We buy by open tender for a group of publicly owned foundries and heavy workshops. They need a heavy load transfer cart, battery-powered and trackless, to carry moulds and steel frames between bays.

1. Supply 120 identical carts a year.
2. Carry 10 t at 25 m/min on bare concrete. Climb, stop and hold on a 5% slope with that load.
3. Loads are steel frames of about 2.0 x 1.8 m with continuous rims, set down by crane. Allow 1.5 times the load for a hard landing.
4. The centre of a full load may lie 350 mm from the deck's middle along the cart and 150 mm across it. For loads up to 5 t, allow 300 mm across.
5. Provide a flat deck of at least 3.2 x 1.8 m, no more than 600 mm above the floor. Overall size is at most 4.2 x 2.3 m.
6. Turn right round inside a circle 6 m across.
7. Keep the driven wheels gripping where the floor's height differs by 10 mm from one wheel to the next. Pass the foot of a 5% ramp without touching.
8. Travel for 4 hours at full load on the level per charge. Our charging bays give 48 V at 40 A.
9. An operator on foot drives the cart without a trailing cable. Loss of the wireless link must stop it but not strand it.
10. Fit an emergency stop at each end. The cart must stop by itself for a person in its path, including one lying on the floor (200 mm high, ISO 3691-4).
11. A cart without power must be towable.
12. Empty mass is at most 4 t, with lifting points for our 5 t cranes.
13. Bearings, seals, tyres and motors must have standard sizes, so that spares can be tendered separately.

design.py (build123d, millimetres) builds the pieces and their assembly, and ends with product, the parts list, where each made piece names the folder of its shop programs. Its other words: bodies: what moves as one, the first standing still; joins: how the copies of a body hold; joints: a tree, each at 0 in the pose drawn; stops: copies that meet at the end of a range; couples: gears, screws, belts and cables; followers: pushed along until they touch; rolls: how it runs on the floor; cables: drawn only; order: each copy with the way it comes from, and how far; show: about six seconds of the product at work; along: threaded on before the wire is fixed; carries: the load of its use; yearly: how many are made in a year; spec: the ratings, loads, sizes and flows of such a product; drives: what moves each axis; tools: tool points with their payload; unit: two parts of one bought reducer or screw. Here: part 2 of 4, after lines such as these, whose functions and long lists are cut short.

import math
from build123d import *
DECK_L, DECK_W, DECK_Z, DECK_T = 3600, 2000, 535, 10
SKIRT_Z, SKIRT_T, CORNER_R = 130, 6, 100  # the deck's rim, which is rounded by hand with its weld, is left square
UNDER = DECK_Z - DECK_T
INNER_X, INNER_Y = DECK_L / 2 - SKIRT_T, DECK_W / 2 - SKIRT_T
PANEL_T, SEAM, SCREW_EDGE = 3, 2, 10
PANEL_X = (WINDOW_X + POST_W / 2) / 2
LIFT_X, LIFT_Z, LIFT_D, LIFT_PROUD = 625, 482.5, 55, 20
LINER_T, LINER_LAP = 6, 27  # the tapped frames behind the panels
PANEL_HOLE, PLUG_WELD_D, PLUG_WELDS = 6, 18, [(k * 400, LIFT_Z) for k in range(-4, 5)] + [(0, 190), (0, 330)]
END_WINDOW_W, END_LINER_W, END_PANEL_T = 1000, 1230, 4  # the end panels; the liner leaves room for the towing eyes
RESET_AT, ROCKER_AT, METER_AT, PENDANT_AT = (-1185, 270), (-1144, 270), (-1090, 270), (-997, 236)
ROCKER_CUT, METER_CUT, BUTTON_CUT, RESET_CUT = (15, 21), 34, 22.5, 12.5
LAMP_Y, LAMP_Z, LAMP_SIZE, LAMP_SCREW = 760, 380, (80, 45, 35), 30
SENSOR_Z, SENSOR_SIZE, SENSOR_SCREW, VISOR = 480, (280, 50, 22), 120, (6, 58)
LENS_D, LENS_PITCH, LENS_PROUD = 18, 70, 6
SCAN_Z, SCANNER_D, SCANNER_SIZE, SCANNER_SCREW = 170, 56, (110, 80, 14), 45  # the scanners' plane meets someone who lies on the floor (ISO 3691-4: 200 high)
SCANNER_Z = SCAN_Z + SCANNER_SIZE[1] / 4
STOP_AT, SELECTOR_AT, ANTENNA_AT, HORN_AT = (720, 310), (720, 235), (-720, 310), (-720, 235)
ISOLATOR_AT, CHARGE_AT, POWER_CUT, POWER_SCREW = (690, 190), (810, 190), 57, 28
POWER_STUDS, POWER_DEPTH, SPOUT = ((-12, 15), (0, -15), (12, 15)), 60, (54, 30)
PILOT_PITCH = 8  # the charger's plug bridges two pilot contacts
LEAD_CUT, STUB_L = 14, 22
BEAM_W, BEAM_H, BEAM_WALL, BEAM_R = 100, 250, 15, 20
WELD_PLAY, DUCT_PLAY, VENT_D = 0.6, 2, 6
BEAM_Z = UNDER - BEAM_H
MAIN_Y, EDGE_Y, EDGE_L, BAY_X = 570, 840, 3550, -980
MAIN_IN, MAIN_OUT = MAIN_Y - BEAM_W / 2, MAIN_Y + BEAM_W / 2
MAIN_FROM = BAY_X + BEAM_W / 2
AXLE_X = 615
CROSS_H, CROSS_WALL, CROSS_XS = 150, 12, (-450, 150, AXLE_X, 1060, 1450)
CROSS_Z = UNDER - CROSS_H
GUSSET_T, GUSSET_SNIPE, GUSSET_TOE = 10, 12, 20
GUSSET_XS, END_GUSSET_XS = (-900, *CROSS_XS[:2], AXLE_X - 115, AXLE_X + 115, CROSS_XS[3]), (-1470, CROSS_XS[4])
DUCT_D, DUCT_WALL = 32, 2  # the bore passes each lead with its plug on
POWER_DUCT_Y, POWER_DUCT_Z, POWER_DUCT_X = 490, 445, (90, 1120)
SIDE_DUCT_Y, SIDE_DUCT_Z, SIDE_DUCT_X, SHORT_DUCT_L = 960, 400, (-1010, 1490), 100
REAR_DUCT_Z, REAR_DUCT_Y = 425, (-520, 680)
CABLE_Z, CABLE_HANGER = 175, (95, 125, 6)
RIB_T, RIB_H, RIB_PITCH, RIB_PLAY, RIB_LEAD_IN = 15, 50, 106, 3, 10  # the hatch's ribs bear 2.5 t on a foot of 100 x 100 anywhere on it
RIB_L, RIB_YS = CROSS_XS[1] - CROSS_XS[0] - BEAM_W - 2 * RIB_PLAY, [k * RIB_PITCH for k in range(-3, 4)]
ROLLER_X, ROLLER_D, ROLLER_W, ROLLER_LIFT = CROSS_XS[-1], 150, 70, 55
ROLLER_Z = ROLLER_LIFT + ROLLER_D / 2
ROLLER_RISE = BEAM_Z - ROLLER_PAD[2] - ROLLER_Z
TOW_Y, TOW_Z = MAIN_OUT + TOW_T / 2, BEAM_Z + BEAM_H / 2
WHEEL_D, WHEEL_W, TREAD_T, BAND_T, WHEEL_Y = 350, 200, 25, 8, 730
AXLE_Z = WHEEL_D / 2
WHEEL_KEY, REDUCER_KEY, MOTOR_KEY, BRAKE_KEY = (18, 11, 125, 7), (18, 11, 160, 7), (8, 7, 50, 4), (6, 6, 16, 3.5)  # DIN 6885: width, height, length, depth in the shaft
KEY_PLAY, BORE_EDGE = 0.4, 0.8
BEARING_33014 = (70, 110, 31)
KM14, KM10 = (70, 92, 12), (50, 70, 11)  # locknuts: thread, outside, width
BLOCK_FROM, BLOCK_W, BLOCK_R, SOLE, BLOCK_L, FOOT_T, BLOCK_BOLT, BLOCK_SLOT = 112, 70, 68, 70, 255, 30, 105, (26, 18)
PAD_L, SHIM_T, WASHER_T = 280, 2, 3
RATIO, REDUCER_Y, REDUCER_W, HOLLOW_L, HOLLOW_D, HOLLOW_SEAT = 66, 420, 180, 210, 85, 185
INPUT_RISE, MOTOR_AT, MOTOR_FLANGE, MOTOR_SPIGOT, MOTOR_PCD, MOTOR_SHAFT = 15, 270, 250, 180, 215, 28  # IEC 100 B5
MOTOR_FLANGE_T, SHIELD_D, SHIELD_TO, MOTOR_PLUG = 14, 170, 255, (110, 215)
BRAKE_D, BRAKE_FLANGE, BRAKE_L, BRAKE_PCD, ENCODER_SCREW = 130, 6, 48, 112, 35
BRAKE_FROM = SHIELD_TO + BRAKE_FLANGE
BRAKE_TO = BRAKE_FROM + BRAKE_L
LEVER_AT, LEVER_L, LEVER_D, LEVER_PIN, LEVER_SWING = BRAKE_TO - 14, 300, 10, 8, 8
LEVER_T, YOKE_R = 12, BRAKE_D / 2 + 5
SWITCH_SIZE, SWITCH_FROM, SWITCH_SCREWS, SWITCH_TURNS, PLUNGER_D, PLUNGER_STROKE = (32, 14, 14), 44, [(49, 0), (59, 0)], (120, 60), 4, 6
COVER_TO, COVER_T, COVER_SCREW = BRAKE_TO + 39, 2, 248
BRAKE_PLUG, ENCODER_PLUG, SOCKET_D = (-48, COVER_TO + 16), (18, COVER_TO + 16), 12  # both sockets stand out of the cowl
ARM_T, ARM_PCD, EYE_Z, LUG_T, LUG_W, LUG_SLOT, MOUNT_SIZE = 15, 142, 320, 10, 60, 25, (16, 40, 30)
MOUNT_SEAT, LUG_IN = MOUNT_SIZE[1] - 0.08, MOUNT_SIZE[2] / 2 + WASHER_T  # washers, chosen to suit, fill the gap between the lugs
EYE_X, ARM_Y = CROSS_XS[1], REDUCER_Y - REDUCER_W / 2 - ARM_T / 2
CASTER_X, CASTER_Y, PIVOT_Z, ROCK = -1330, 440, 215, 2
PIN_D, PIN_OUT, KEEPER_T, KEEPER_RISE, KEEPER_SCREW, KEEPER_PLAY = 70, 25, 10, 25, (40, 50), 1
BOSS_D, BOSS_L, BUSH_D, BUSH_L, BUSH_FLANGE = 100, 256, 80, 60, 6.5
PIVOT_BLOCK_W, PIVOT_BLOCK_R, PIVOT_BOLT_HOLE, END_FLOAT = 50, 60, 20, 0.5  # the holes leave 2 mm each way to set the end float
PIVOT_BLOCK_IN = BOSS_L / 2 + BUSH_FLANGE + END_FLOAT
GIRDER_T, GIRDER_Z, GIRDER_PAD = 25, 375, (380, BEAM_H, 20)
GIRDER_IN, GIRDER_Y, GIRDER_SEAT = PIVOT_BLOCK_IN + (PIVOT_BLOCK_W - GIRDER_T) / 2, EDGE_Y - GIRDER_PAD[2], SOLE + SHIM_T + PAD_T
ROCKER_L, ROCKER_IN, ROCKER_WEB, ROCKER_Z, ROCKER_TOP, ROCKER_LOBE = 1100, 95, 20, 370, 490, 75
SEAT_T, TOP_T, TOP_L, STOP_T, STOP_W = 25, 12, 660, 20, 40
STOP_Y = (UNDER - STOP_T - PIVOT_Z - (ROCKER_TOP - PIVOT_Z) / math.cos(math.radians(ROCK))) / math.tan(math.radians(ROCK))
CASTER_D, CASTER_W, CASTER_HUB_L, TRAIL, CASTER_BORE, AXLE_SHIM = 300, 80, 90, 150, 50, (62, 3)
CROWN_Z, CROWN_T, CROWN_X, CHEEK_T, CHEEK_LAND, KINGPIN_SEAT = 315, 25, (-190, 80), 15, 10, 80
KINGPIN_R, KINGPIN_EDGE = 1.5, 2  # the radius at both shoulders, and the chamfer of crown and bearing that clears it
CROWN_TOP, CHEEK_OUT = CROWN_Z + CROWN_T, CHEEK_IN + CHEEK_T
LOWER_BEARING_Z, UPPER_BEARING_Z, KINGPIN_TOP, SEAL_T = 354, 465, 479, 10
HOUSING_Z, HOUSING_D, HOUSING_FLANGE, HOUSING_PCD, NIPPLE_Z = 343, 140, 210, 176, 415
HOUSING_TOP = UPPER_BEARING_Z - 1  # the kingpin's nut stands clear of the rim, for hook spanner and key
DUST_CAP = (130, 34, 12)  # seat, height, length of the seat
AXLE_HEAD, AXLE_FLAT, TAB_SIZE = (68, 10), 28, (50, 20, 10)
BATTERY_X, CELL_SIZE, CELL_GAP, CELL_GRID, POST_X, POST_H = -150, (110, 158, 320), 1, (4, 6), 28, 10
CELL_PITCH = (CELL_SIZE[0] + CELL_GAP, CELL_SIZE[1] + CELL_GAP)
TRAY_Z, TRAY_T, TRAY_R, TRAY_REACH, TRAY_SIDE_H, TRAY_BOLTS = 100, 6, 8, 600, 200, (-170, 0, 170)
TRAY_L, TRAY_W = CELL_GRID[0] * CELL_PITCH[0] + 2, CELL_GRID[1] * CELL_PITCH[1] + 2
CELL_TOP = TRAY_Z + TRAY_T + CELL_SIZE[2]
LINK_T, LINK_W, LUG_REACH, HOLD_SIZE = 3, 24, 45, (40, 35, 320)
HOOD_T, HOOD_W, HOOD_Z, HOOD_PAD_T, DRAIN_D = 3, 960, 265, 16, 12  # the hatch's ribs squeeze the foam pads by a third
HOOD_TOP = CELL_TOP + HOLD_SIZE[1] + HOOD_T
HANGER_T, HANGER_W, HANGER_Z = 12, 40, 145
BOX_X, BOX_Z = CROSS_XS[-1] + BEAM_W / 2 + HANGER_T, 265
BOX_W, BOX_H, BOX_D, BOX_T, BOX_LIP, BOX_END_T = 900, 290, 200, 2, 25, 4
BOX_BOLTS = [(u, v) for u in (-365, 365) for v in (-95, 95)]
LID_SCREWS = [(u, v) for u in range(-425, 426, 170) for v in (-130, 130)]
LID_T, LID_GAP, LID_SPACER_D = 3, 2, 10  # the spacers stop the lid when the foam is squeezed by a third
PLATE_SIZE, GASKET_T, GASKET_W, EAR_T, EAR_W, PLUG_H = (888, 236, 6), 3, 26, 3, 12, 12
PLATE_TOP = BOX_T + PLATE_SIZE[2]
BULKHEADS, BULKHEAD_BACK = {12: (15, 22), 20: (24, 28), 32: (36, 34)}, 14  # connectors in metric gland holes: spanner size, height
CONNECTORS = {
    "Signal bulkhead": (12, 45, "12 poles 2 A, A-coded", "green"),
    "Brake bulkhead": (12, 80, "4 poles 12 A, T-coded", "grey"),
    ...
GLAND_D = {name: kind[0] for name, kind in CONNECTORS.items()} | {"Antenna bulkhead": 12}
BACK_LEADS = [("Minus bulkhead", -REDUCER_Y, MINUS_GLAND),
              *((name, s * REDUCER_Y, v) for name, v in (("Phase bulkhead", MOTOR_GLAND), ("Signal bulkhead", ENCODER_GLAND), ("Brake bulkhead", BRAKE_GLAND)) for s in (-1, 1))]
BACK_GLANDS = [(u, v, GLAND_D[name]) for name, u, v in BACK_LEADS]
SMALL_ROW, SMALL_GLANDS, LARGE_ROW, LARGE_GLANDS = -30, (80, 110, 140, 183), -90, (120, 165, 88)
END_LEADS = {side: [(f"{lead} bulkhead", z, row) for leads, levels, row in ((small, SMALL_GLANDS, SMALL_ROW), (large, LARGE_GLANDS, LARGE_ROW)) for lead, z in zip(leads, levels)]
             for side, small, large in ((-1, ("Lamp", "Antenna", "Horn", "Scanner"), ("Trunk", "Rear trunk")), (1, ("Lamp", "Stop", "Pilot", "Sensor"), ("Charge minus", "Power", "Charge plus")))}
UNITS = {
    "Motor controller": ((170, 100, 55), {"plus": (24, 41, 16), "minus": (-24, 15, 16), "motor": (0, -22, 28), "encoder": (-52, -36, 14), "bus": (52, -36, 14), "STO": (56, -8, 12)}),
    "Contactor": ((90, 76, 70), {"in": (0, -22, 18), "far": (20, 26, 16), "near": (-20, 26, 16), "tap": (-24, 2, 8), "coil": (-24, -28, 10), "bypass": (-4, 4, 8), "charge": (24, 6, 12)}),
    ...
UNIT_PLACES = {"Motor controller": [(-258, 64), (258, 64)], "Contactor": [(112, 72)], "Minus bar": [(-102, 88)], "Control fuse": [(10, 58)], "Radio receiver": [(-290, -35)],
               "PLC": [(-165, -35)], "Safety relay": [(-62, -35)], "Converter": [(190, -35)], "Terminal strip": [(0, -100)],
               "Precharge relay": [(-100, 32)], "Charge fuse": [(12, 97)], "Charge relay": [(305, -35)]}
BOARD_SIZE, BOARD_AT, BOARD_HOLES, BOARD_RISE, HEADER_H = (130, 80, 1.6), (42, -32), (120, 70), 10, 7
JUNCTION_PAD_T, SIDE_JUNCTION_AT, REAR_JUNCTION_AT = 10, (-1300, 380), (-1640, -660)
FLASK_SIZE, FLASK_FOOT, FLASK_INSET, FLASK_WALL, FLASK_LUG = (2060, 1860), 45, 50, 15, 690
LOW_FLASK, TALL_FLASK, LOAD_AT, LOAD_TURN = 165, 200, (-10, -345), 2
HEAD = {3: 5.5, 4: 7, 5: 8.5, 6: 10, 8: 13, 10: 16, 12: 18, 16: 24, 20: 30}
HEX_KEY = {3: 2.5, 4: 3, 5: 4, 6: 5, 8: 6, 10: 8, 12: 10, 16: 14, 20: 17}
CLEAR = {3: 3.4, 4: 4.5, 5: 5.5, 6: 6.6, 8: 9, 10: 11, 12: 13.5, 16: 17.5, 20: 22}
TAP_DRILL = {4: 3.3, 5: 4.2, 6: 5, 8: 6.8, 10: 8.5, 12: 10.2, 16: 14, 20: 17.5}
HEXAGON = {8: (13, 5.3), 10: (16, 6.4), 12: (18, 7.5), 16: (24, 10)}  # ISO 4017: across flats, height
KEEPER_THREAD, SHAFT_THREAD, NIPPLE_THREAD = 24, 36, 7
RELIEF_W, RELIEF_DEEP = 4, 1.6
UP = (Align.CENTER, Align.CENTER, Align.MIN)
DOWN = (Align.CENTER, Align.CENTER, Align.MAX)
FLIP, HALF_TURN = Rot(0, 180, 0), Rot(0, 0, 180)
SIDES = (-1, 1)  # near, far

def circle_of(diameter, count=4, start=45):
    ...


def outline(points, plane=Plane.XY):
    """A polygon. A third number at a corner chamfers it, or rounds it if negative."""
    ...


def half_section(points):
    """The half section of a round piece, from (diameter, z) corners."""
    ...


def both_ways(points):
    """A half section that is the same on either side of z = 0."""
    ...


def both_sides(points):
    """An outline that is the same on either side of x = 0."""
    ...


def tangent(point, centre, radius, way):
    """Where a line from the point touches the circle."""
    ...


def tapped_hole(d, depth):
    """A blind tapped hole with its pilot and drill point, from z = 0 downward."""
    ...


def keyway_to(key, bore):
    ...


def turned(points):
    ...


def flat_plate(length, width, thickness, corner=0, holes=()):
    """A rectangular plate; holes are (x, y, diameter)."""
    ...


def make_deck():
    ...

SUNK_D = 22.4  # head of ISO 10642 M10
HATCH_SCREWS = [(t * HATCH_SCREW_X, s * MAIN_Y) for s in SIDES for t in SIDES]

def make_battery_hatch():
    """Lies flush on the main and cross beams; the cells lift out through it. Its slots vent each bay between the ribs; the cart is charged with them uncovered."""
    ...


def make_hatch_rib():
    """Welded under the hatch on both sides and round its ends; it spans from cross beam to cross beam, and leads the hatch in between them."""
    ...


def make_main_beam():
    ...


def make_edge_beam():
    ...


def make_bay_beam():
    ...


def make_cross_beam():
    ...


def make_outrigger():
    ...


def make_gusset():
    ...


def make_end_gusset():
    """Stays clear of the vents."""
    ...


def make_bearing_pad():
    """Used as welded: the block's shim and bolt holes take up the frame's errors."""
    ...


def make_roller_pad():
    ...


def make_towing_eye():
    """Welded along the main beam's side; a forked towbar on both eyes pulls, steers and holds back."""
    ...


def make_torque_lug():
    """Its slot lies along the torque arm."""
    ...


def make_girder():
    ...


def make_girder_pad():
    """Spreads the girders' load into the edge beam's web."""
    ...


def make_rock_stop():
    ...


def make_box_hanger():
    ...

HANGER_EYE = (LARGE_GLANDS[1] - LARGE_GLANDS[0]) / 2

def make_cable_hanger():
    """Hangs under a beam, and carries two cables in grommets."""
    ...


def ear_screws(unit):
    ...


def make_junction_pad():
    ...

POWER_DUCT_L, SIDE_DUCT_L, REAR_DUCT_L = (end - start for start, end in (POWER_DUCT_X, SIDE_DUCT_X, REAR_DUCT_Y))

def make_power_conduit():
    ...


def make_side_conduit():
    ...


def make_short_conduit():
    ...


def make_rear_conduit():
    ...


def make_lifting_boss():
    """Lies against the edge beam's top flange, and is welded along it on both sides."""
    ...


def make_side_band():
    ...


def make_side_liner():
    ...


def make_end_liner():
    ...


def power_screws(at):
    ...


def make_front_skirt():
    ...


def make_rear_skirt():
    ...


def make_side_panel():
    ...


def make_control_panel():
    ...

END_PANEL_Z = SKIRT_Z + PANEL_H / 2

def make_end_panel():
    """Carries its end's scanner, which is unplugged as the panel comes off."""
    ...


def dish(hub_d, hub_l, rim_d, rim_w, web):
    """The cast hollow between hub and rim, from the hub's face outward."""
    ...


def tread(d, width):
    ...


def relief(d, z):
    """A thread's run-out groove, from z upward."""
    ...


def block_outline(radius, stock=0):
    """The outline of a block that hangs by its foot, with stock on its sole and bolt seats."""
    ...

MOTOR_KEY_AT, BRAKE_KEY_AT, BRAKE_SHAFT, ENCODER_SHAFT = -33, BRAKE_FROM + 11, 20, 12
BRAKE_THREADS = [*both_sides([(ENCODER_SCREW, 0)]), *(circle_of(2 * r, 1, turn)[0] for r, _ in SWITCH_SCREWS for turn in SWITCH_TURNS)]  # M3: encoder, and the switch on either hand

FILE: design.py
def make_brake_body():
    with BuildPart() as brake:
        for start, end in ((SHIELD_TO, BRAKE_FROM), (BRAKE_FROM + 10, BRAKE_FROM + 17.5), (BRAKE_FROM + 18.3, BRAKE_TO)):
            revolve(half_section([(44, start), (BRAKE_D, start), (BRAKE_D, end, 1), (44, end)]), Axis.Z)
        with Locations((0, 0, BRAKE_FROM)), Locations(*circle_of(BRAKE_PCD, 3, 90)):
            Cylinder(6, 20, align=UP)
            Hole(CLEAR[6] / 2)
        with Locations((0, *BRAKE_PLUG)):
            Cylinder(SOCKET_D / 2, BRAKE_PLUG[1] - BRAKE_TO, align=DOWN)
        with Locations((0, 0, BRAKE_TO)), Locations(*BRAKE_THREADS):
            Cylinder(3 / 2, 8, align=DOWN, mode=Mode.SUBTRACT)
        with Locations(*[Plane((0, s * BRAKE_D / 2, LEVER_AT), z_dir=(0, s, 0)) for s in SIDES]):
            Cylinder((LEVER_PIN + 0.1) / 2, 4, align=DOWN, mode=Mode.SUBTRACT)
    return brake.part


def make_brake_lever():
    """The brake's hand release: it draws the pressure plate off and latches, so that a dead cart can be towed."""
    inside, outside = YOKE_R - 3, YOKE_R + 3
    with BuildPart() as lever:
        with BuildSketch():
            Circle(outside)
            Circle(inside, mode=Mode.SUBTRACT)
            split(bisect_by=Plane.YZ.offset(-LEVER_PIN))
        extrude(amount=LEVER_T / 2, both=True)
        with Locations(*[Plane((0, s * (inside + 2), 0), z_dir=(0, s, 0)) for s in SIDES]):
            Cylinder(LEVER_PIN / 2, 7.9, align=DOWN)
        with Locations(Plane.YZ.offset(LEVER_L)):
            Cylinder(LEVER_D / 2, LEVER_L - inside - 2, align=DOWN)
            Cylinder(11, 40, align=DOWN)  # grip
    return lever.part


PLUNGER_COLLAR = (PLUNGER_D + 2, 2, 4)  # diameter, and from where to where above the brake's back


def make_release_switch():
    """Lies on the brake's back, along its own x. Its contact is forced open in the first 2 degrees of the lever's swing."""
    collar, low, high = PLUNGER_COLLAR
    with BuildPart() as switch:
        with Locations((SWITCH_FROM + SWITCH_SIZE[0] / 2, 0)):
            Box(*SWITCH_SIZE, align=UP)
        fillet(switch.edges().filter_by(Axis.Z), 2)
        with Locations(*SWITCH_SCREWS):
            Hole(CLEAR[3] / 2)
        with Locations((YOKE_R, 0)):
            add(turned([(0, 0), (PLUNGER_D + 0.1, 0), (PLUNGER_D + 0.1, low), (collar + 0.1, low), (collar + 0.1, high + PLUNGER_STROKE), (0, high + PLUNGER_STROKE)]), mode=Mode.SUBTRACT)
    return switch.part


def make_switch_plunger():
    collar, low, high = PLUNGER_COLLAR
    tip = LEVER_AT + LEVER_T / 2 - BRAKE_TO
    return turned([(0, tip), (PLUNGER_D, tip, -1.5), (PLUNGER_D, low), (collar, low), (collar, high), (0, high)])


def make_brake_disc():
    z = BRAKE_FROM + 0.2
    with BuildPart() as disc:
        revolve(half_section([(BRAKE_SHAFT, z), (95, z), (95, z + 9.7), (43.8, z + 9.7), (43.8, z + 20), (BRAKE_SHAFT, z + 20)]), Axis.Z)
        with Locations((0, 0, z)):
            Box(keyway_to(BRAKE_KEY, BRAKE_SHAFT), BRAKE_KEY[0], 20, align=(Align.MIN, Align.CENTER, Align.MIN), mode=Mode.SUBTRACT)
    return disc.part


def make_encoder_body():
    with BuildPart() as encoder:
        revolve(half_section([(20.1, BRAKE_TO), (80, BRAKE_TO), (80, BRAKE_TO + 2), (58, BRAKE_TO + 2), (58, BRAKE_TO + 33, 2), (0, BRAKE_TO + 33), (0, BRAKE_TO + 30), (20.1, BRAKE_TO + 30),
                              (20.1, BRAKE_TO + 18), (46, BRAKE_TO + 18), (46, BRAKE_TO + 15), (20.1, BRAKE_TO + 15)]), Axis.Z)
        with Locations((0, *ENCODER_PLUG)):
            Cylinder(SOCKET_D / 2, ENCODER_PLUG[1] - BRAKE_TO - 31, align=DOWN)
        with Locations(*both_sides([(ENCODER_SCREW, 0, BRAKE_TO)])):
            Hole(CLEAR[3] / 2)
    return encoder.part


def make_encoder_hub():
    z = BRAKE_TO + 1
    return turned([(ENCODER_SHAFT, z), (20, z), (20, z + 14.1), (44, z + 14.1), (44, z + 16.9), (20, z + 16.9), (20, z + 27), (ENCODER_SHAFT, z + 27)])


def make_brake_cover():
    inside, outside, swing = SHIELD_D + 0.05, SHIELD_D + 2 * COVER_T, math.radians(LEVER_SWING)
    with BuildPart() as cover:
        revolve(half_section([(inside, COVER_SCREW - 8), (outside, COVER_SCREW - 8), (outside, COVER_TO, -20), (0, COVER_TO), (0, COVER_TO - COVER_T), (inside, COVER_TO - COVER_T, -18)]), Axis.Z)
        with Locations((0, BRAKE_PLUG[0], COVER_TO - 1), (0, ENCODER_PLUG[0], COVER_TO - 1)):
            Cylinder(10, 6)  # grommets
            Hole((SOCKET_D + 0.2) / 2)
        with Locations(Plane.XZ), Locations((0, COVER_SCREW)):
            Cylinder(CLEAR[5] / 2, 2 * outside, mode=Mode.SUBTRACT)
        with Locations((0, 0, LEVER_AT + outside / 2 * math.tan(swing) + LEVER_D / 2 / math.cos(swing))):
            Box(2 * outside, LEVER_D + 2, BRAKE_L + 40, align=DOWN, mode=Mode.SUBTRACT)  # for the release lever, on either hand
    return cover.part


# ================================================================ Levelling beam and casters
def make_rocker_web():
    low, high = ROCKER_Z - PIVOT_Z, ROCKER_TOP - PIVOT_Z
    with BuildPart() as web:
        with BuildSketch():
            add(outline(both_sides([(ROCKER_L / 2, high, 60), (ROCKER_L / 2, low), (190, low, -40), tangent((190, low), (0, 0), ROCKER_LOBE, -1)])))
            Circle(ROCKER_LOBE)
        extrude(amount=ROCKER_WEB)
        with Locations((0, WELD_PLAY / 2)):
            Hole((BOSS_D + WELD_PLAY) / 2)
    return web.part


def make_rocker_top():
    return flat_plate(2 * ROCKER_IN, TOP_L, TOP_T)


SEAT_SCREWS = [(x, s * CASTER_Y + y) for s in SIDES for x, y in circle_of(HOUSING_PCD)]


def make_caster_seat():
    """Carries both casters, and closes the levelling beam to a box."""
    return flat_plate(2 * ROCKER_IN, ROCKER_L, SEAT_T, holes=[*((0, s * CASTER_Y, HOUSING_D + 0.6) for s in SIDES), *((*p, CLEAR[16]) for p in SEAT_SCREWS)])


BUSH_BORE, BUSH_FIT = PIN_D + 0.18, BUSH_D + 0.09  # the bore closes by 0.08 when the bush is pressed in


def make_pivot_boss():
    with BuildPart() as boss:
        revolve(half_section(both_ways([(BUSH_D, BOSS_L / 2, 1), (BOSS_D, BOSS_L / 2, 1)])), Axis.Z)  # 80 H7
        with Locations(Plane.XZ):
            Cylinder(6 / 2, BOSS_D / 2, align=UP, mode=Mode.SUBTRACT)
    return boss.part


def make_pivot_bush():
    return turned([(BUSH_BORE, -BUSH_L, 1), (BUSH_FIT, -BUSH_L, 1), (BUSH_FIT, 0), (BOSS_D, 0), (BOSS_D, BUSH_FLANGE, 0.5), (BUSH_BORE, BUSH_FLANGE, 1)])


def make_pivot_block():
    """Threaded on the pivot pin at the bench, then shimmed and bolted up under its girder."""
    with BuildPart() as block:
        extrude(block_outline(PIVOT_BLOCK_R), PIVOT_BLOCK_W)
        Hole(PIN_D / 2)  # H8
        chamfer(block.edges().filter_by(GeomType.CIRCLE).filter_by(lambda edge: abs(edge.radius - PIN_D / 2) < 0.1), BORE_EDGE)
        with Locations(Plane.XZ.offset(-SOLE)), Locations(*both_sides([(BLOCK_BOLT, PIVOT_BLOCK_W / 2)])):
            Cylinder(PIVOT_BOLT_HOLE / 2, FOOT_T, align=UP, mode=Mode.SUBTRACT)
        with Locations((0, 0, PIVOT_BLOCK_W)), Locations(*both_sides([KEEPER_SCREW])):
            add(tapped_hole(10, KEEPER_THREAD), mode=Mode.SUBTRACT)
    return block.part


PIN_L, PIN_FIT = 2 * (PIVOT_BLOCK_IN + PIVOT_BLOCK_W) + PIN_OUT + 5, PIN_D - 0.04  # f7


def make_pivot_pin():
    with BuildPart() as pin:
        revolve(half_section([(0, -PIN_OUT), (PIN_FIT, -PIN_OUT, 1), (PIN_FIT, PIN_L - PIN_OUT, 3), (0, PIN_L - PIN_OUT)]), Axis.Z)
        with Locations((0, KEEPER_RISE, -KEEPER_T / 2)):
            Box(PIN_D, PIN_D, KEEPER_T + KEEPER_PLAY, align=(Align.CENTER, Align.MIN, Align.CENTER), mode=Mode.SUBTRACT)
    return pin.part


KEEPER_SIZE = (120, 42)
KEEPER_MIDDLE = KEEPER_RISE + KEEPER_PLAY / 2 + KEEPER_SIZE[1] / 2


def make_keeper_plate():
    return flat_plate(*KEEPER_SIZE, KEEPER_T, 5, [(x, y - KEEPER_MIDDLE, CLEAR[10]) for x, y in both_sides([KEEPER_SCREW])])


def make_fork_crown():
    with BuildPart() as crown:
        extrude(outline(both_ways([(x, CHEEK_OUT + CHEEK_LAND, -10) for x in CROWN_X])), CROWN_T)
        Hole(KINGPIN_SEAT / 2)  # H7
        chamfer(crown.edges().filter_by(GeomType.CIRCLE).filter_by(lambda edge: edge.radius > 20), KINGPIN_EDGE)
    return crown.part


def make_fork_cheek():
    top, eye_r = CROWN_Z - CASTER_D / 2, 58
    back, front = (CROWN_X[0] + TRAIL + 12, top), (CROWN_X[1] + TRAIL - 12, top)
    knee = (front[0], top - 30)
    with BuildPart() as cheek:
        with BuildSketch():
            add(outline([back, tangent(back, (0, 0), eye_r, 1), tangent(knee, (0, 0), eye_r, -1), knee, front]))
            Circle(eye_r)
        extrude(amount=CHEEK_T)
        Hole(CASTER_BORE / 2)  # H7, bored in line
        chamfer(cheek.edges().filter_by(GeomType.CIRCLE).filter_by(lambda edge: edge.radius < 30), BORE_EDGE)
    return cheek.part


KINGPIN_D, KINGPIN_THREAD = BEARING_33014[0] + 0.01, UPPER_BEARING_Z - 1  # k5
KINGPIN_SPIGOT, KINGPIN_COLLAR, KINGPIN_FOOT = KINGPIN_SEAT + 0.08, 90, CROWN_Z - 12


def make_kingpin():
    """Pressed into the crown down to its collar, which carries the load and the seal, and welded round its foot. Both shoulders bear the trail's 6.2 kN m, and have ground radii."""
    thread = KM14[0]
    return turned([(0, KINGPIN_FOOT), (KINGPIN_SPIGOT, KINGPIN_FOOT, 1), (KINGPIN_SPIGOT, CROWN_TOP, -KINGPIN_R), (KINGPIN_COLLAR, CROWN_TOP), (KINGPIN_COLLAR, LOWER_BEARING_Z, 1),
                   (KINGPIN_D, LOWER_BEARING_Z, -KINGPIN_R), (KINGPIN_D, KINGPIN_THREAD - RELIEF_W), *relief(thread, KINGPIN_THREAD - RELIEF_W), (thread, KINGPIN_THREAD),
                   (thread, KINGPIN_TOP, 1.5), (0, KINGPIN_TOP)])


SWIVEL_SEAT, SWIVEL_SEAL, SWIVEL_ROOM = BEARING_33014[1] - 0.05, (KINGPIN_COLLAR, BEARING_33014[1], SEAL_T), 98  # P7
CAP_SEAT_Z = HOUSING_TOP - DUST_CAP[2]


def make_swivel_housing():
    seat, width = SWIVEL_SEAT, BEARING_33014[2]
    with BuildPart() as housing:
        revolve(half_section([(seat, HOUSING_Z, 0.5), (HOUSING_FLANGE, HOUSING_Z, 1), (HOUSING_FLANGE, ROCKER_Z, 1), (HOUSING_D, ROCKER_Z), (HOUSING_D, CAP_SEAT_Z, 1), (DUST_CAP[0], CAP_SEAT_Z),
                              (DUST_CAP[0], HOUSING_TOP, 1), (seat, HOUSING_TOP, 1), (seat, UPPER_BEARING_Z - width), (SWIVEL_ROOM, UPPER_BEARING_Z - width),
                              (SWIVEL_ROOM, LOWER_BEARING_Z + width), (seat, LOWER_BEARING_Z + width)]), Axis.Z)
        with Locations((0, 0, ROCKER_Z)), Locations(*circle_of(HOUSING_PCD)):
            Hole(16 / 2)
        with Locations(Plane((0, -HOUSING_D / 2, NIPPLE_Z), z_dir=(0, -1, 0))):
            Cylinder(6 / 2, NIPPLE_THREAD, align=DOWN, mode=Mode.SUBTRACT)
            Cylinder(TAP_DRILL[6] / 2, HOUSING_D / 2, align=DOWN, mode=Mode.SUBTRACT)
    return housing.part


def make_caster_core():
    """The iron centre of a caster wheel, with the outer rings of its two sealed ball bearings."""
    outside, face = CASTER_D - 2 * TREAD_T, CASTER_W / 2
    return turned(both_ways([(66, 13.5), (80.1, 13.5), (80.1, face), (96, face), (96, face - 1), (110, face - 1), (110, face), *dish(140, CASTER_W, outside - 30, CASTER_W, 20), (outside, face)]))


def make_caster_hub():
    """The inner rings of those bearings, with their distance tube."""
    return turned(both_ways([(60, 14), (80, 14), (80, CASTER_W / 2), (66, CASTER_W / 2), (66, CASTER_HUB_L / 2), (CASTER_BORE, CASTER_HUB_L / 2, 1)]))


def make_caster_tread():
    return tread(CASTER_D, CASTER_W)


AXLE_D, AXLE_END = CASTER_BORE - 0.02, CHEEK_OUT + KM10[2] + 3  # g6


def make_caster_axle():
    thread = KM10[0]
    head_d, head_t = AXLE_HEAD
    with BuildPart() as axle:
        revolve(half_section([(0, -CHEEK_OUT - head_t), (head_d, -CHEEK_OUT - head_t, 2), (head_d, -CHEEK_OUT), (AXLE_D, -CHEEK_OUT), (AXLE_D, CHEEK_OUT - 1 - RELIEF_W),
                              *relief(thread, CHEEK_OUT - 1 - RELIEF_W), (thread, CHEEK_OUT - 1), (thread, AXLE_END, 1.5), (0, AXLE_END)]), Axis.Z)
        with Locations((0, AXLE_FLAT, -CHEEK_OUT)):
            Box(head_d, head_d, head_t, align=(Align.CENTER, Align.MIN, Align.MAX), mode=Mode.SUBTRACT)
    return axle.part


def make_axle_tab():
    """Lies against the flat of the axle's head."""
    return flat_plate(*TAB_SIZE)


# ================================================================ Battery
def make_battery_tray():
    half, top, t, r = TRAY_W / 2, BEAM_Z - TRAY_Z, TRAY_T, TRAY_R
    section = both_sides([(half + t, 0, -r - t), (half + t, top - t, -r), (TRAY_REACH, top - t), (TRAY_REACH, top), (half, top, -r - t), (half, t, -r)])
    with BuildPart() as tray:
        extrude(outline(section, Plane.XZ), TRAY_L / 2, both=True)
        with Locations(*[(s * MAIN_Y, x) for s in SIDES for x in TRAY_BOLTS]):
            Hole(CLEAR[12] / 2)
        with GridLocations(4 * CELL_PITCH[1], 0, 2, 1):
            Hole(DRAIN_D / 2)
    return tray.part


TRAY_SIDE_Z = TRAY_Z + TRAY_SIDE_H / 2 - TRAY_T


def make_tray_side():
    return flat_plate(TRAY_W + 4 * TRAY_T, TRAY_SIDE_H + TRAY_T, TRAY_T, 15)


HOOD_IN = TRAY_L / 2 + TRAY_T + 1.5


def make_battery_cover():
    """Insulates the links and sheds the rain; the cells' gas leaves by its open ends."""
    leg, t = HOOD_TOP - HOOD_Z, HOOD_T
    with BuildPart() as cover:
        extrude(outline(both_sides([(HOOD_IN + t, 0, -2 * t), (HOOD_IN + t, leg), (HOOD_IN, leg), (HOOD_IN, t, -t)]), Plane.XZ), HOOD_W / 2, both=True)
    return cover.part


def make_hold_down():
    with BuildPart() as strip:
        Box(*HOLD_SIZE)
    return strip.part


def make_cover_pad():
    with BuildPart() as pad:
        Box(HOLD_SIZE[0], HOOD_PAD_T, HOLD_SIZE[2])
    return pad.part


def make_cell():
    with BuildPart() as cell:
        Box(*CELL_SIZE, align=DOWN)
        chamfer(cell.faces().sort_by(Axis.Z)[0].edges(), 6)
        with GridLocations(2 * POST_X, 0, 2, 1):
            Cylinder(10, POST_H, align=UP)
        with Locations((0, 45)):
            Cylinder(10, 8, align=UP)  # valve
        with Locations((0, 0, POST_H)), GridLocations(2 * POST_X, 0, 2, 1):
            Cylinder(8 / 2, 16, align=DOWN, mode=Mode.SUBTRACT)
    return cell.part


def cell_link(span):
    with BuildPart() as link:
        with BuildSketch():
            SlotCenterToCenter(span, LINK_W)
            with GridLocations(span, 0, 2, 1):
                Circle(CLEAR[8] / 2, mode=Mode.SUBTRACT)
        extrude(amount=LINK_T)
    return link.part


def make_cell_link():
    return cell_link(CELL_PITCH[0] - 2 * POST_X)


def make_row_link():
    return cell_link(CELL_PITCH[1])


def post_lug(fused):
    rise = POWER_DUCT_Z - CELL_TOP - POST_H
    with BuildPart() as lug:
        with BuildSketch(), Locations((6, 0)):
            SlotOverall(32, 20)
        extrude(amount=LINK_T)
        with Locations(Plane((12, 0, rise), z_dir=(1, 0, 0))):
            Cylinder(8, LUG_REACH - 12, align=UP)
        if fused:
            with Locations((24, 0, rise)):
                Box(24, 24, 2 * rise)
        Hole(8.4 / 2)
    return lug.part


def make_battery_lug():
    return post_lug(False)


def make_main_fuse():
    return post_lug(True)


# ================================================================ Electrical box
CLINCH_D, CLINCH_SHANK, CLINCH_THREAD = 6.75, 1.4, 7
BACK_HOLES = [*((*p, CLEAR[10]) for p in BOX_BOLTS), *((u, v, d + 0.5) for u, v, d in BACK_GLANDS)]


def make_box_shell():
    half, t = BOX_H / 2, BOX_T
    section = both_sides([(half, 0, -2 * t), (half, BOX_D, -2 * t), (half - BOX_LIP, BOX_D), (half - BOX_LIP, BOX_D - t), (half - t, BOX_D - t, -t), (half - t, t, -t)])
    with BuildPart() as shell:
        extrude(outline(section, Plane.YZ), BOX_W / 2, both=True)
        for u, v, d in BACK_HOLES:
            with Locations((u, v)):
                Cylinder(d / 2, t, align=UP, mode=Mode.SUBTRACT)
        with Locations((0, 0, BOX_D)), Locations(*LID_SCREWS):
            Hole(CLINCH_D / 2, t)
    return shell.part


def end_glands(side):
    return [(z, v, GLAND_D[name]) for name, z, v in END_LEADS[side]]


def box_end(side):
    half, lip = BOX_H / 2 - BOX_T, BOX_H / 2 - BOX_LIP - 0.5
    with BuildPart() as end:
        extrude(outline(both_ways([(BOX_T, half, 2), (BOX_D - BOX_T, half, 2), (BOX_D - BOX_T, lip), (BOX_D, lip)])), BOX_END_T)
        for z, v, d in end_glands(side):
            with Locations((z, v)):
                Hole(d / 2)  # pitch 1.5
    return end.part


def make_near_gland_plate():
    return box_end(-1)


def make_far_gland_plate():
    return box_end(1)


UNIT_SCREWS = [(u + du, v + dv) for unit, places in UNIT_PLACES.items() for u, v in places for du, dv in ear_screws(unit)]
BOARD_POSTS = [(BOARD_AT[0] + s * BOARD_HOLES[0] / 2, BOARD_AT[1] + t * BOARD_HOLES[1] / 2) for s in (-1, 0, 1) for t in SIDES]
PLATE_THREADS = [*((*p, 4) for p in UNIT_SCREWS), *((*p, 3) for p in BOARD_POSTS), *BACK_GLANDS]


def make_backplate():
    """Carries the units, and leads the controllers' heat into the box."""
    return flat_plate(*PLATE_SIZE, 3, [*((*p, CLEAR[10]) for p in BOX_BOLTS), *PLATE_THREADS])


def make_box_lid():
    return flat_plate(BOX_W, BOX_H, LID_T, 5, [(*p, PANEL_HOLE) for p in LID_SCREWS])


def make_lid_gasket():
    with BuildPart() as gasket:
        with BuildSketch():
            RectangleRounded(BOX_W, BOX_H, 5)
            RectangleRounded(BOX_W - 2 * GASKET_W, BOX_H - 2 * GASKET_W, 5, mode=Mode.SUBTRACT)
            with Locations(*LID_SCREWS):
                Circle(LID_SPACER_D / 2 - 0.2, mode=Mode.SUBTRACT)  # grips its spacer
        extrude(amount=GASKET_T)
    return gasket.part


def make_output_board():
    return flat_plate(*BOARD_SIZE, 2, [(u - BOARD_AT[0], v - BOARD_AT[1], 3.2) for u, v in BOARD_POSTS])


def make_unit(name):
    (length, width, height), plugs = UNITS[name]
    with BuildPart() as unit:
        Box(length - 2 * EAR_W, width, height, align=UP)
        chamfer(unit.faces().sort_by(Axis.Z)[-1].edges(), 1.5)
        Box(length, width, EAR_T, align=UP)
        for u, v, d in plugs.values():
            with Locations((u, v, height - 2)):
                Cylinder(d / 2, PLUG_H + 2, align=UP)
        with Locations(*ear_screws(name)):
            Hole(CLEAR[4] / 2)
    return unit.part


# ================================================================ Fittings, with the face of their panel at z = 0
def screwed_on(size, screw_at, screw):
    """A lamp or sensor housing with two sunk screws, and its plug behind."""
    with BuildPart() as housing:
        with BuildSketch():
            RectangleRounded(*size[:2], 5)
        extrude(amount=size[2])
        fillet(housing.faces().sort_by(Axis.Z)[-1].edges(), 3)
        Cylinder(6, STUB_L, align=DOWN)
        with Locations((0, 0, size[2])), GridLocations(2 * screw_at, 0, 2, 1):
            CounterBoreHole(CLEAR[screw] / 2, HEAD[screw] / 2 + 0.75, size[2] - 10)
    return housing.part


def make_lamp():
    return screwed_on(LAMP_SIZE, LAMP_SCREW, 4)


def make_obstacle_sensor():
    """Looks ahead at the deck's height, for what overhangs the scanner's plane."""
    with BuildPart() as sensor:
        add(screwed_on(SENSOR_SIZE, SENSOR_SCREW, 5))
        with Locations((0, 0, SENSOR_SIZE[2])), GridLocations(LENS_PITCH, 0, 3, 1):
            Cylinder(LENS_D / 2, LENS_PROUD, align=UP)
        with Locations((0, SENSOR_SIZE[1] / 2)):
            Box(SENSOR_SIZE[0], *VISOR, align=UP)
    return sensor.part


def make_safety_scanner():
    """Its scanning head hangs under its housing, and looks along the cart's end to either side."""
    half = SCANNER_SIZE[1] / 2
    with BuildPart() as scanner:
        add(screwed_on(SCANNER_SIZE, SCANNER_SCREW, 5))
        with Locations(Plane((0, SCAN_Z - SCANNER_Z, SCANNER_D / 2 + 1), z_dir=(0, 1, 0))):
            Cylinder(SCANNER_D / 2, half)
        with BuildSketch(), Locations((0, half / 2)):
            RectangleRounded(SCANNER_D + 14, half, 5)
        extrude(amount=SCANNER_D + 2)
    return scanner.part


BARREL_L = 30


def panel_fitting(thread, head):
    return turned([(0, -BARREL_L), (thread - 3, -BARREL_L), (thread - 3, -18), (thread, -18), (thread, 0), *head])


def make_stop_button():
    return panel_fitting(22, [(30, 0), (30, 10), (22, 10), (22, 16), (40, 16), (40, 27, -7), (0, 27)])


def make_station_selector():
    with BuildPart() as selector:
        add(panel_fitting(22, [(30, 0), (30, 8, 2), (20, 8), (20, 14, 1), (0, 14)]))
        with Locations((0, 0, 14)):
            Box(2.5, 10, 10, align=DOWN, mode=Mode.SUBTRACT)  # for the key
    return selector.part


def make_horn():
    return panel_fitting(22, [(30, 0), (30, 10, 2), (8, 10), (8, 7), (0, 7)])


def make_antenna():
    return panel_fitting(22, [(46, 0), (46, 15, -8), (0, 15)])


def make_pendant_socket():
    return panel_fitting(22, [(30, 0), (30, 4, 1), (24, 4), (24, 14), (29, 14, 1), (29, 34, 2), (17, 34), (17, 31), (0, 31)])


def make_reset_button():
    return panel_fitting(12, [(15, 0), (15, 2, 1), (9, 2), (9, 5, -1.5), (0, 5)])


def make_charge_meter():
    with BuildPart() as meter:
        revolve(half_section([(0, -BARREL_L), (33, -BARREL_L), (33, -8), (METER_CUT + 1, -PANEL_T - 0.6), (METER_CUT + 1, -PANEL_T), (METER_CUT - 0.4, -PANEL_T), (METER_CUT - 0.4, 0), (41, 0), (41, 4, -2), (0, 4)]), Axis.Z)
        with Locations((0, 0, 4)):
            Box(20, 18, 1, align=DOWN, mode=Mode.SUBTRACT)  # display
    return meter.part


def make_rocker_switch():
    half = ROCKER_CUT[1] / 2 - 0.2
    with BuildPart() as switch:
        extrude(outline(both_sides([(half, 0), (half, -PANEL_T), (half + 0.7, -PANEL_T), (half - 0.5, -9), (half - 0.5, -BARREL_L)]), Plane.YZ), ROCKER_CUT[0] / 2 - 0.2, both=True)
        Box(19, 25, 2, align=UP)
        extrude(outline([(-9, 2), (9, 2), (9, 7), (0, 4), (-9, 3)], Plane.YZ), 6.5, both=True)
    return switch.part


def power_fitting(studs):
    with BuildPart() as fitting:
        with BuildSketch():
            RectangleRounded(70, 70, 6)
        extrude(amount=10)
        Cylinder(POWER_CUT / 2 - 0.5, POWER_DEPTH - PLUG_H, align=DOWN)
        with Locations(*studs):
            Cylinder(8, POWER_DEPTH, align=DOWN)
        with Locations(*power_screws((0, 0))):
            Hole(CLEAR[5] / 2)
    return fitting.part


def make_isolator():
    with BuildPart() as isolator:
        add(power_fitting(POWER_STUDS[:2]))
        Cylinder(25, 18, align=UP)
        with BuildSketch(Plane.XY.offset(18)):
            SlotOverall(50, 12, rotation=90)
        extrude(amount=18)
    return isolator.part


def make_charging_socket():
    with BuildPart() as socket:
        add(power_fitting(POWER_STUDS))
        Cylinder(SPOUT[0] / 2, SPOUT[1], align=UP)
        with Locations((0, 0, SPOUT[1])):
            with Locations(*POWER_STUDS[:2]):
                Hole(5, 25)
            with Locations(POWER_STUDS[2]), GridLocations(PILOT_PITCH, 0, 2, 1):
                Hole(2, 15)  # the pilots make last and break first
    return socket.part


def push_cap(seat, height, stretch, wall=4):
    """A rubber cup, open at z = 0, that is stretched over its seat."""
    bore = round(seat / (1 + stretch), 1)
    return turned([(bore, 0, 0.5), (bore + 2 * wall, 0), (bore + 2 * wall, height, -wall), (0, height), (0, height - wall), (bore, height - wall)])


def terminal_boot(*leads):
    """Encloses the studs behind the isolator or the charging socket, and grips their leads."""
    with BuildPart() as boot:
        add(Pos(0, 0, 45 - POWER_DEPTH) * FLIP * push_cap(POWER_CUT - 1, 49, 0.055))
        for stud, d in zip(POWER_STUDS, leads):
            with Locations(stud):
                Hole(d / 2)
    return boot.part


# ================================================================ Standard parts
def make_socket_screw(d, length):
    with BuildPart() as screw:
        revolve(half_section([(0, -length), (d, -length, min(0.6, 0.12 * d)), (d, 0), (HEAD[d], 0), (HEAD[d], d, d / 10), (0, d)]), Axis.Z)
        with BuildSketch(Plane.XY.offset(d)):
            RegularPolygon(HEX_KEY[d] / 2, 6, major_radius=False)
        extrude(amount=-0.55 * d, mode=Mode.SUBTRACT)
    return screw.part


def make_button_screw(length):
    with BuildPart() as screw:
        with BuildSketch(Plane.XZ):
            with BuildLine():
                Polyline((1.9, 2.75), (0, 2.75), (0, -length), (1.9, -length), (2.5, 0.6 - length), (2.5, 0), (4.75, 0), (4.75, 0.4))
                RadiusArc((4.75, 0.4), (1.9, 2.75), -5)
            make_face()
        revolve(axis=Axis.Z)
        with BuildSketch(Plane.XY.offset(2.75)):
            RegularPolygon(1.5, 6, major_radius=False)
        extrude(amount=-1.6, mode=Mode.SUBTRACT)
    return screw.part


def make_sunk_screw():
    with BuildPart() as screw:
        revolve(half_section([(0, -25), (10, -25, 1), (10, (10 - SUNK_D) / 2), (SUNK_D, 0), (0, 0)]), Axis.Z)
        extrude(hexagon(6), -4, mode=Mode.SUBTRACT)
    return screw.part


def hexagon(flats):
    with BuildSketch() as sketch:
        RegularPolygon(flats / 2, 6, major_radius=False)
    return sketch.sketch


def make_hex_bolt(d, length):
    with BuildPart() as bolt:
        extrude(hexagon(HEXAGON[d][0]), HEXAGON[d][1])
        revolve(half_section([(0, -length), (d, -length, 0.6), (d, 0), (0, 0)]), Axis.Z)
    return bolt.part


def make_nut(d, flats, height, collar=0):
    with BuildPart() as nut:
        extrude(hexagon(flats), height)
        if collar:
            Cylinder(0.47 * flats, collar, align=UP)
        Hole(d / 2)
    return nut.part


def make_locknut(size):
    with BuildPart() as nut:
        revolve(half_section([(size[0], 0), (size[1], 0, 3), (size[1], size[2]), (size[0], size[2])]), Axis.Z)
        with PolarLocations(size[1] / 2, 4):
            Box(6, 7, size[2], align=UP, mode=Mode.SUBTRACT)
    return nut.part


def race(size, z):
    """The diameter of a tapered bearing's raceway, z from the back of its cone."""
    return size[1] - 7 - 0.45 * z


def make_cone(size):
    bore, outside, width = size
    rib, end = bore + 0.4 * (outside - bore), width - 1.75
    return turned([(bore, 0, KINGPIN_EDGE), (rib, 0), (rib, 2), (race(size, 2) - 0.1, 2), (race(size, end - 2) - 0.1, end - 2), (rib - 6, end - 2), (rib - 6, end), (bore, end)])


def make_cup(size):
    return turned([(race(size, 4.75), 4.75), (size[1], 4.75), (size[1], size[2], 1), (race(size, size[2]), size[2])])


def make_lip_seal(size):
    shaft, outside, width = size
    return turned([(shaft + 4, 0), (outside, 0, 0.6), (outside, width, 0.6), (outside - 4, width), (outside - 4, 2.5), (shaft + 6, 2.5), (shaft + 6, width - 1), (shaft + 1, width - 1), (shaft, width - 3), (shaft + 4, 3)])


def make_grease_nipple():
    with BuildPart() as nipple:
        revolve(half_section([(0, -5.5), (6, -5.5), (6, 3), (4.5, 4), (4.5, 6), (6.5, 7.5), (5, 10), (0, 10)]), Axis.Z)
        extrude(hexagon(7), 3)
    return nipple.part

def make_bulkhead(name):
    """A connector through the box's wall, with a socket on either side: keyed and coded, or coaxial for the antenna."""
    d = GLAND_D[name]
    flats, height = BULKHEADS[d]
    barrel = flats - 3 if name in CONNECTORS else 6.35  # SMA
    with BuildPart() as bulkhead:
        revolve(half_section([(0, -BULKHEAD_BACK), (min(barrel, d - 3), -BULKHEAD_BACK), (min(barrel, d - 3), -8), (d, -8), (d, 2), (barrel, 2), (barrel, height, 1), (0, height)]), Axis.Z)
        extrude(hexagon(flats), 4)
        if name in CONNECTORS:
            with Locations(*[Rot(0, 0, turn) * Pos(0, barrel / 2, height) for turn in (0, CONNECTORS[name][1])]):
                Box(2, 2, 8, align=DOWN, mode=Mode.SUBTRACT)  # keyway and coding key
    return bulkhead.part


def make_grommet():
    """Slit, so that it goes round the leads once they are laid, and pushed into a conduit's end."""
    bore = DUCT_D - 2 * DUCT_WALL
    return turned([(bore - 4, -10), (bore, -10, 0.8), (bore, 0), (DUCT_D, 0), (DUCT_D, 3, -1), (bore - 4, 3, -1)])


def make_washer():
    return turned([(17, 0), (30, 0), (30, WASHER_T), (17, WASHER_T)])


def make_clinch_nut():
    return turned([(5, -CLINCH_SHANK), (CLINCH_D, -CLINCH_SHANK), (CLINCH_D, 0), (8.7, 0), (8.7, 2), (8, 2), (8, 9.6, 1), (0, 9.6), (0, CLINCH_THREAD), (5, CLINCH_THREAD)])


def make_board_post():
    with BuildPart() as post:
        extrude(hexagon(5.5), BOARD_RISE)
        Cylinder(3 / 2, 5, align=DOWN)
        with Locations((0, 0, BOARD_RISE)):
            Hole(3 / 2, 7)
    return post.part


# ================================================================ The load
def mould_frame(height):
    length, width = FLASK_SIZE
    wall = (length - 2 * FLASK_INSET, width - 2 * FLASK_INSET)
    lugs = [Plane((x, s * wall[1] / 2, 0), x_dir=(0, s, 0), z_dir=(s, 0, 0)) for s in SIDES for x in (-FLASK_LUG, FLASK_LUG)]
    lugs += [Plane((s * wall[0] / 2, 0, 0), x_dir=(s, 0, 0), z_dir=(0, -s, 0)) for s in SIDES]
    with BuildSketch() as lug:
        add(outline([(0, FLASK_FOOT), (FLASK_INSET - 12, FLASK_FOOT), (FLASK_INSET + 4, (FLASK_FOOT + height) / 2, -120), (FLASK_INSET - 20, height - 8), (0, height - 8)]))
        with Locations((28, (FLASK_FOOT + height) / 2 + 8)):
            Circle(13, mode=Mode.SUBTRACT)
    with BuildPart() as frame:
        Box(length - 10, width - 10, FLASK_FOOT, align=UP)
        with Locations((0, 0, FLASK_FOOT)):
            Box(length, width, 8, align=DOWN)
        Box(*wall, height, align=UP)
        with Locations((0, 0, height)):
            Box(length - 40, width - 40, 8, align=DOWN)
            Box(wall[0] - 2 * FLASK_WALL, wall[1] - 2 * FLASK_WALL, height - 10, align=DOWN, mode=Mode.SUBTRACT)
        for plane in lugs:
            extrude(plane * lug.sketch, 10, both=True)
    return frame.part


# ================================================================ Places
def at(origin, z_dir, x_dir):
    return Location(Plane(origin, x_dir=x_dir, z_dir=z_dir))


def point(frame, *where):
    return (frame * Pos(*where)).position


X, Y, Z = Vector(1, 0, 0), Vector(0, 1, 0), Vector(0, 0, 1)
TURNS = (Location(), HALF_TURN)


def lengthwise(x, y, z=0):
    """Own z along the cart, own y up."""
    return at((x, y, z), X, Y)


def sideways(x, y, z=0, side=-1):
    """Own z toward that side of the cart, own y up."""
    return at((x, y, z), side * Y, -side * X)


SIDE_FACES = [turn * sideways(0, LINER_T - INNER_Y) for turn in TURNS]  # the liners' backs: near, far
ENDS = [turn * lengthwise(DECK_L / 2, 0) for turn in TURNS]  # the skirts' faces: front, rear
SCANNERS = [end * Pos(0, SCANNER_Z, END_PANEL_T - SKIRT_T) for end in ENDS]
PANEL_FACE = SIDE_FACES[0] * Pos(0, 0, LINER_T + PANEL_T)
DRIVES = [sideways(AXLE_X, s * WHEEL_Y, AXLE_Z, s) for s in SIDES]
BLOCKS = [drive * end * Pos(0, 0, BLOCK_FROM) for drive in DRIVES for end in (Location(), FLIP)]  # outer, inner
MOTORS = [lengthwise(AXLE_X + MOTOR_AT, s * REDUCER_Y, AXLE_Z + INPUT_RISE) for s in SIDES]
REAR_X = CASTER_X - GIRDER_IN - GIRDER_T - DUCT_D / 2
POWER_DUCTS = [lengthwise(POWER_DUCT_X[0], s * POWER_DUCT_Y, POWER_DUCT_Z) for s in SIDES]
SIDE_DUCT, SHORT_DUCT = (lengthwise(x, -SIDE_DUCT_Y, SIDE_DUCT_Z) for x in (SIDE_DUCT_X[0], END_GUSSET_XS[0] - SHORT_DUCT_L / 2))
REAR_DUCT = sideways(REAR_X, REAR_DUCT_Y[1], REAR_DUCT_Z)
PIVOT = lengthwise(CASTER_X, 0, PIVOT_Z)
PIVOT_BLOCKS = [PIVOT * end * Pos(0, 0, PIVOT_BLOCK_IN) for end in (FLIP, Location())]  # rear, front
KEEPER = PIVOT * Pos(0, 0, -PIVOT_BLOCK_IN - PIVOT_BLOCK_W)
SOLES = [block * at((0, SOLE, width / 2), Y, X) for blocks, width in ((BLOCKS, BLOCK_W), (PIVOT_BLOCKS, PIVOT_BLOCK_W)) for block in blocks]  # own z up
LEVERS = [motor * Pos(0, 0, LEVER_AT) * turn for motor, turn in zip(MOTORS, TURNS[::-1])]
SWITCHES = [motor * Pos(0, 0, BRAKE_TO) * Rot(0, 0, turn) for motor, turn in zip(MOTORS, SWITCH_TURNS)]
ROLLERS = [sideways(ROLLER_X, s * MAIN_Y, ROLLER_Z) for s in SIDES]
ROLLER_PADS = [Pos(ROLLER_X, s * MAIN_Y, ROLLER_Z + ROLLER_RISE) for s in SIDES]
SWIVELS = [Pos(CASTER_X, s * CASTER_Y) for s in SIDES]
HOUSINGS = [swivel * turn for swivel, turn in zip(SWIVELS, TURNS)]  # their nipples point outward
CASTERS = [sideways(CASTER_X - TRAIL, s * CASTER_Y, CASTER_D / 2) for s in SIDES]
SWIVEL_BEARINGS = [swivel * place for swivel in SWIVELS for place in (Pos(0, 0, LOWER_BEARING_Z), Pos(0, 0, UPPER_BEARING_Z) * FLIP)]
TWINS = [caster * Pos(0, 0, -s * CASTER_HUB_L / 2) for caster in CASTERS for s in SIDES]
CELL_XS, CELL_YS = ([(k - (n - 1) / 2) * pitch for k in range(n)] for n, pitch in zip(CELL_GRID, CELL_PITCH))
BATTERY = Pos(BATTERY_X, 0, CELL_TOP + POST_H)
LAST_POST, HOLD_YS = CELL_XS[-1] + POST_X, [k * 2 * CELL_PITCH[1] for k in (-1, 0, 1)]
BOX = lengthwise(BOX_X, 0, BOX_Z)
UNIT_FRAMES = {unit: [BOX * Pos(*p, PLATE_TOP) for p in places] for unit, places in UNIT_PLACES.items()}
UNIT_FRAMES["Junction box"] = [sideways(SIDE_JUNCTION_AT[0], -EDGE_Y - BEAM_WALL - JUNCTION_PAD_T, SIDE_JUNCTION_AT[1]), at((*REAR_JUNCTION_AT, UNDER - JUNCTION_PAD_T), -Z, -Y)]
BOARD = BOX * Pos(*BOARD_AT, PLATE_TOP + BOARD_RISE)


DROP_X, TRUNK_Y = 1320, -EDGE_Y - BEAM_W / 2
REAR_TRUNK_X = point(UNIT_FRAMES["Junction box"][1], *UNITS["Junction box"][1]["trunk"][:2]).X
CABLE_HANGERS = [sideways(x, y, CABLE_Z) for x, y in ((BOX_X + LARGE_GLANDS[0] + HANGER_EYE, TRUNK_Y), (REAR_TRUNK_X + HANGER_EYE, TRUNK_Y), (DROP_X - HANGER_EYE, MAIN_Y))]


def mouths(duct, length):
    return [duct * FLIP, duct * Pos(0, 0, length)]


GLANDS = [*((name, BOX * Pos(u, v) * FLIP, -X) for name, u, v in BACK_LEADS),
          *((name, sideways(BOX_X + z, s * BOX_W / 2, BOX_Z + v, s), s * Y) for s in SIDES for name, z, v in END_LEADS[s])]  # piece, place, and the way it faces


def bulkheads(name):
    return copies(make_bulkhead(name), [place for piece, place, _ in GLANDS if piece == name])


FLASKS = [LOW_FLASK] * 3 + [TALL_FLASK] * 2 + [LOW_FLASK]
STACK = [Pos(*LOAD_AT, DECK_Z + sum(FLASKS[:k])) * Rot(0, 0, LOAD_TURN) for k in range(len(FLASKS))]


def copies(piece, places):
    return [place * piece for place in places]


def on(frames, points, z=0):
    """Each point on each frame, z above it."""
    return [frame * Pos(*point, z) for frame in frames for point in points]


MIDDLE = [(0, 0)]
HANGER_EYES = on(CABLE_HANGERS[:2], [(-HANGER_EYE, 0)], CABLE_HANGER[2]) + on(CABLE_HANGERS[::2], [(HANGER_EYE, 0)], CABLE_HANGER[2])
DUCTS = [*((duct, POWER_DUCT_L) for duct in POWER_DUCTS), (SIDE_DUCT, SIDE_DUCT_L), (SHORT_DUCT, SHORT_DUCT_L), (REAR_DUCT, REAR_DUCT_L)]
FOOT_BOLTS = [place * FLIP for place in on(SOLES, both_sides([(BLOCK_BOLT, 0)]), -FOOT_T)]
EYES = [sideways(EYE_X, s * ARM_Y, EYE_Z, s) for s in SIDES]
FITTING_NUTS = [PANEL_FACE * Pos(*PENDANT_AT, -PANEL_T), *on(ENDS, [STOP_AT], -SKIRT_T), *on(ENDS[:1], [HORN_AT, ANTENNA_AT], -SKIRT_T), ENDS[1] * Pos(*SELECTOR_AT, -SKIRT_T)]

if __name__ == "__main__":
    low_flask = mould_frame(LOW_FLASK)
    assembly = Compound(children=[
        Pos(0, 0, UNDER) * make_deck(),  # Deck-1
        Pos(BATTERY_X, 0, UNDER) * make_battery_hatch(),  # Battery hatch-1
        *copies(make_hatch_rib(), [sideways(BATTERY_X, y + RIB_T / 2, UNDER) for y in RIB_YS]),  # Hatch rib
        *copies(make_sunk_screw(), on([Pos(BATTERY_X, 0)], HATCH_SCREWS, DECK_Z)),  # Hatch screw
        *copies(make_main_beam(), [lengthwise(MAIN_FROM, s * MAIN_Y, BEAM_Z + BEAM_H / 2) for s in SIDES]),  # Main beam
        *copies(make_edge_beam(), [turn * at((0, -EDGE_Y, BEAM_Z + BEAM_H / 2), X, Z) for turn in TURNS]),  # Edge beam
        sideways(BAY_X, 0, BEAM_Z + BEAM_H / 2) * make_bay_beam(),  # Bay beam-1
        *copies(make_cross_beam(), [sideways(x, 0, CROSS_Z + CROSS_H / 2) for x in CROSS_XS]),  # Cross beam
        *copies(make_outrigger(), [sideways(x, s * (EDGE_Y + MAIN_OUT) / 2, CROSS_Z + CROSS_H / 2) for s in SIDES for x in CROSS_XS]),  # Outrigger
        *copies(make_gusset(), [at((x - s * GUSSET_T / 2, 0, 0), s * X, s * Y) for s in SIDES for x in GUSSET_XS]),  # Gusset
        *copies(make_end_gusset(), [at((x - s * GUSSET_T / 2, 0, 0), s * X, s * Y) for s in SIDES for x in END_GUSSET_XS]),  # End gusset
        *copies(make_girder(), [PIVOT * Pos(0, 0, z) for z in (-GIRDER_IN - GIRDER_T, GIRDER_IN)]),  # Girder
        *copies(make_girder_pad(), [sideways(CASTER_X, s * GIRDER_Y, BEAM_Z + BEAM_H / 2, s) for s in SIDES]),  # Girder pad
        *copies(make_rock_stop(), [Pos(CASTER_X, s * (STOP_Y - STOP_W / 2), UNDER - STOP_T) for s in SIDES]),  # Rock stop
        *copies(make_bearing_pad(), on(SOLES, MIDDLE, SHIM_T)),  # Bearing pad
        *copies(make_roller_pad(), ROLLER_PADS),  # Roller pad
        *copies(make_towing_eye(), [sideways(DECK_L / 2, s * TOW_Y, TOW_Z) for s in SIDES]),  # Towing eye
        *copies(make_torque_lug(), [sideways(EYE_X, s * ARM_Y + y, EYE_Z) for s in SIDES for y in (-LUG_IN, LUG_IN + LUG_T)]),  # Torque lug
        *copies(make_box_hanger(), [lengthwise(BOX_X - HANGER_T, u, (UNDER + HANGER_Z) / 2) for u, _ in BOX_BOLTS[::2]]),  # Box hanger
        *copies(make_cable_hanger(), CABLE_HANGERS),  # Cable hanger
        *copies(make_junction_pad(), on(UNIT_FRAMES["Junction box"], MIDDLE, -JUNCTION_PAD_T)),  # Junction pad
        *copies(make_power_conduit(), POWER_DUCTS),  # Power conduit
        SIDE_DUCT * make_side_conduit(),  # Side conduit-1
        SHORT_DUCT * make_short_conduit(),  # Short conduit-1
        REAR_DUCT * make_rear_conduit(),  # Rear conduit-1
        *copies(make_grommet(), [*(mouth for duct in DUCTS for mouth in mouths(*duct)), *HANGER_EYES]),  # Grommet
        *copies(make_side_liner(), SIDE_FACES),  # Side liner
        *copies(make_side_band(), on(SIDE_FACES, MIDDLE, LINER_T)),  # Side band
        *copies(make_lifting_boss(), on(SIDE_FACES, both_sides([(LIFT_X, LIFT_Z)]), LINER_T + SKIRT_T + LIFT_PROUD)),  # Lifting boss
        *copies(make_end_liner(), on(ENDS, MIDDLE, -SKIRT_T - LINER_T)),  # End liner
        ENDS[0] * make_front_skirt(),  # Front skirt-1
        ENDS[1] * make_rear_skirt(),  # Rear skirt-1
        PANEL_FACE * Pos(-PANEL_X, 0) * FLIP * make_control_panel(),  # Control panel-1
        *copies(make_side_panel(), [*on(SIDE_FACES, [(PANEL_X, 0)], LINER_T), SIDE_FACES[1] * Pos(-PANEL_X, 0, LINER_T + PANEL_T) * FLIP]),  # Side panel
        *copies(make_end_panel(), on(ENDS, [(0, END_PANEL_Z)], -SKIRT_T)),  # End panel
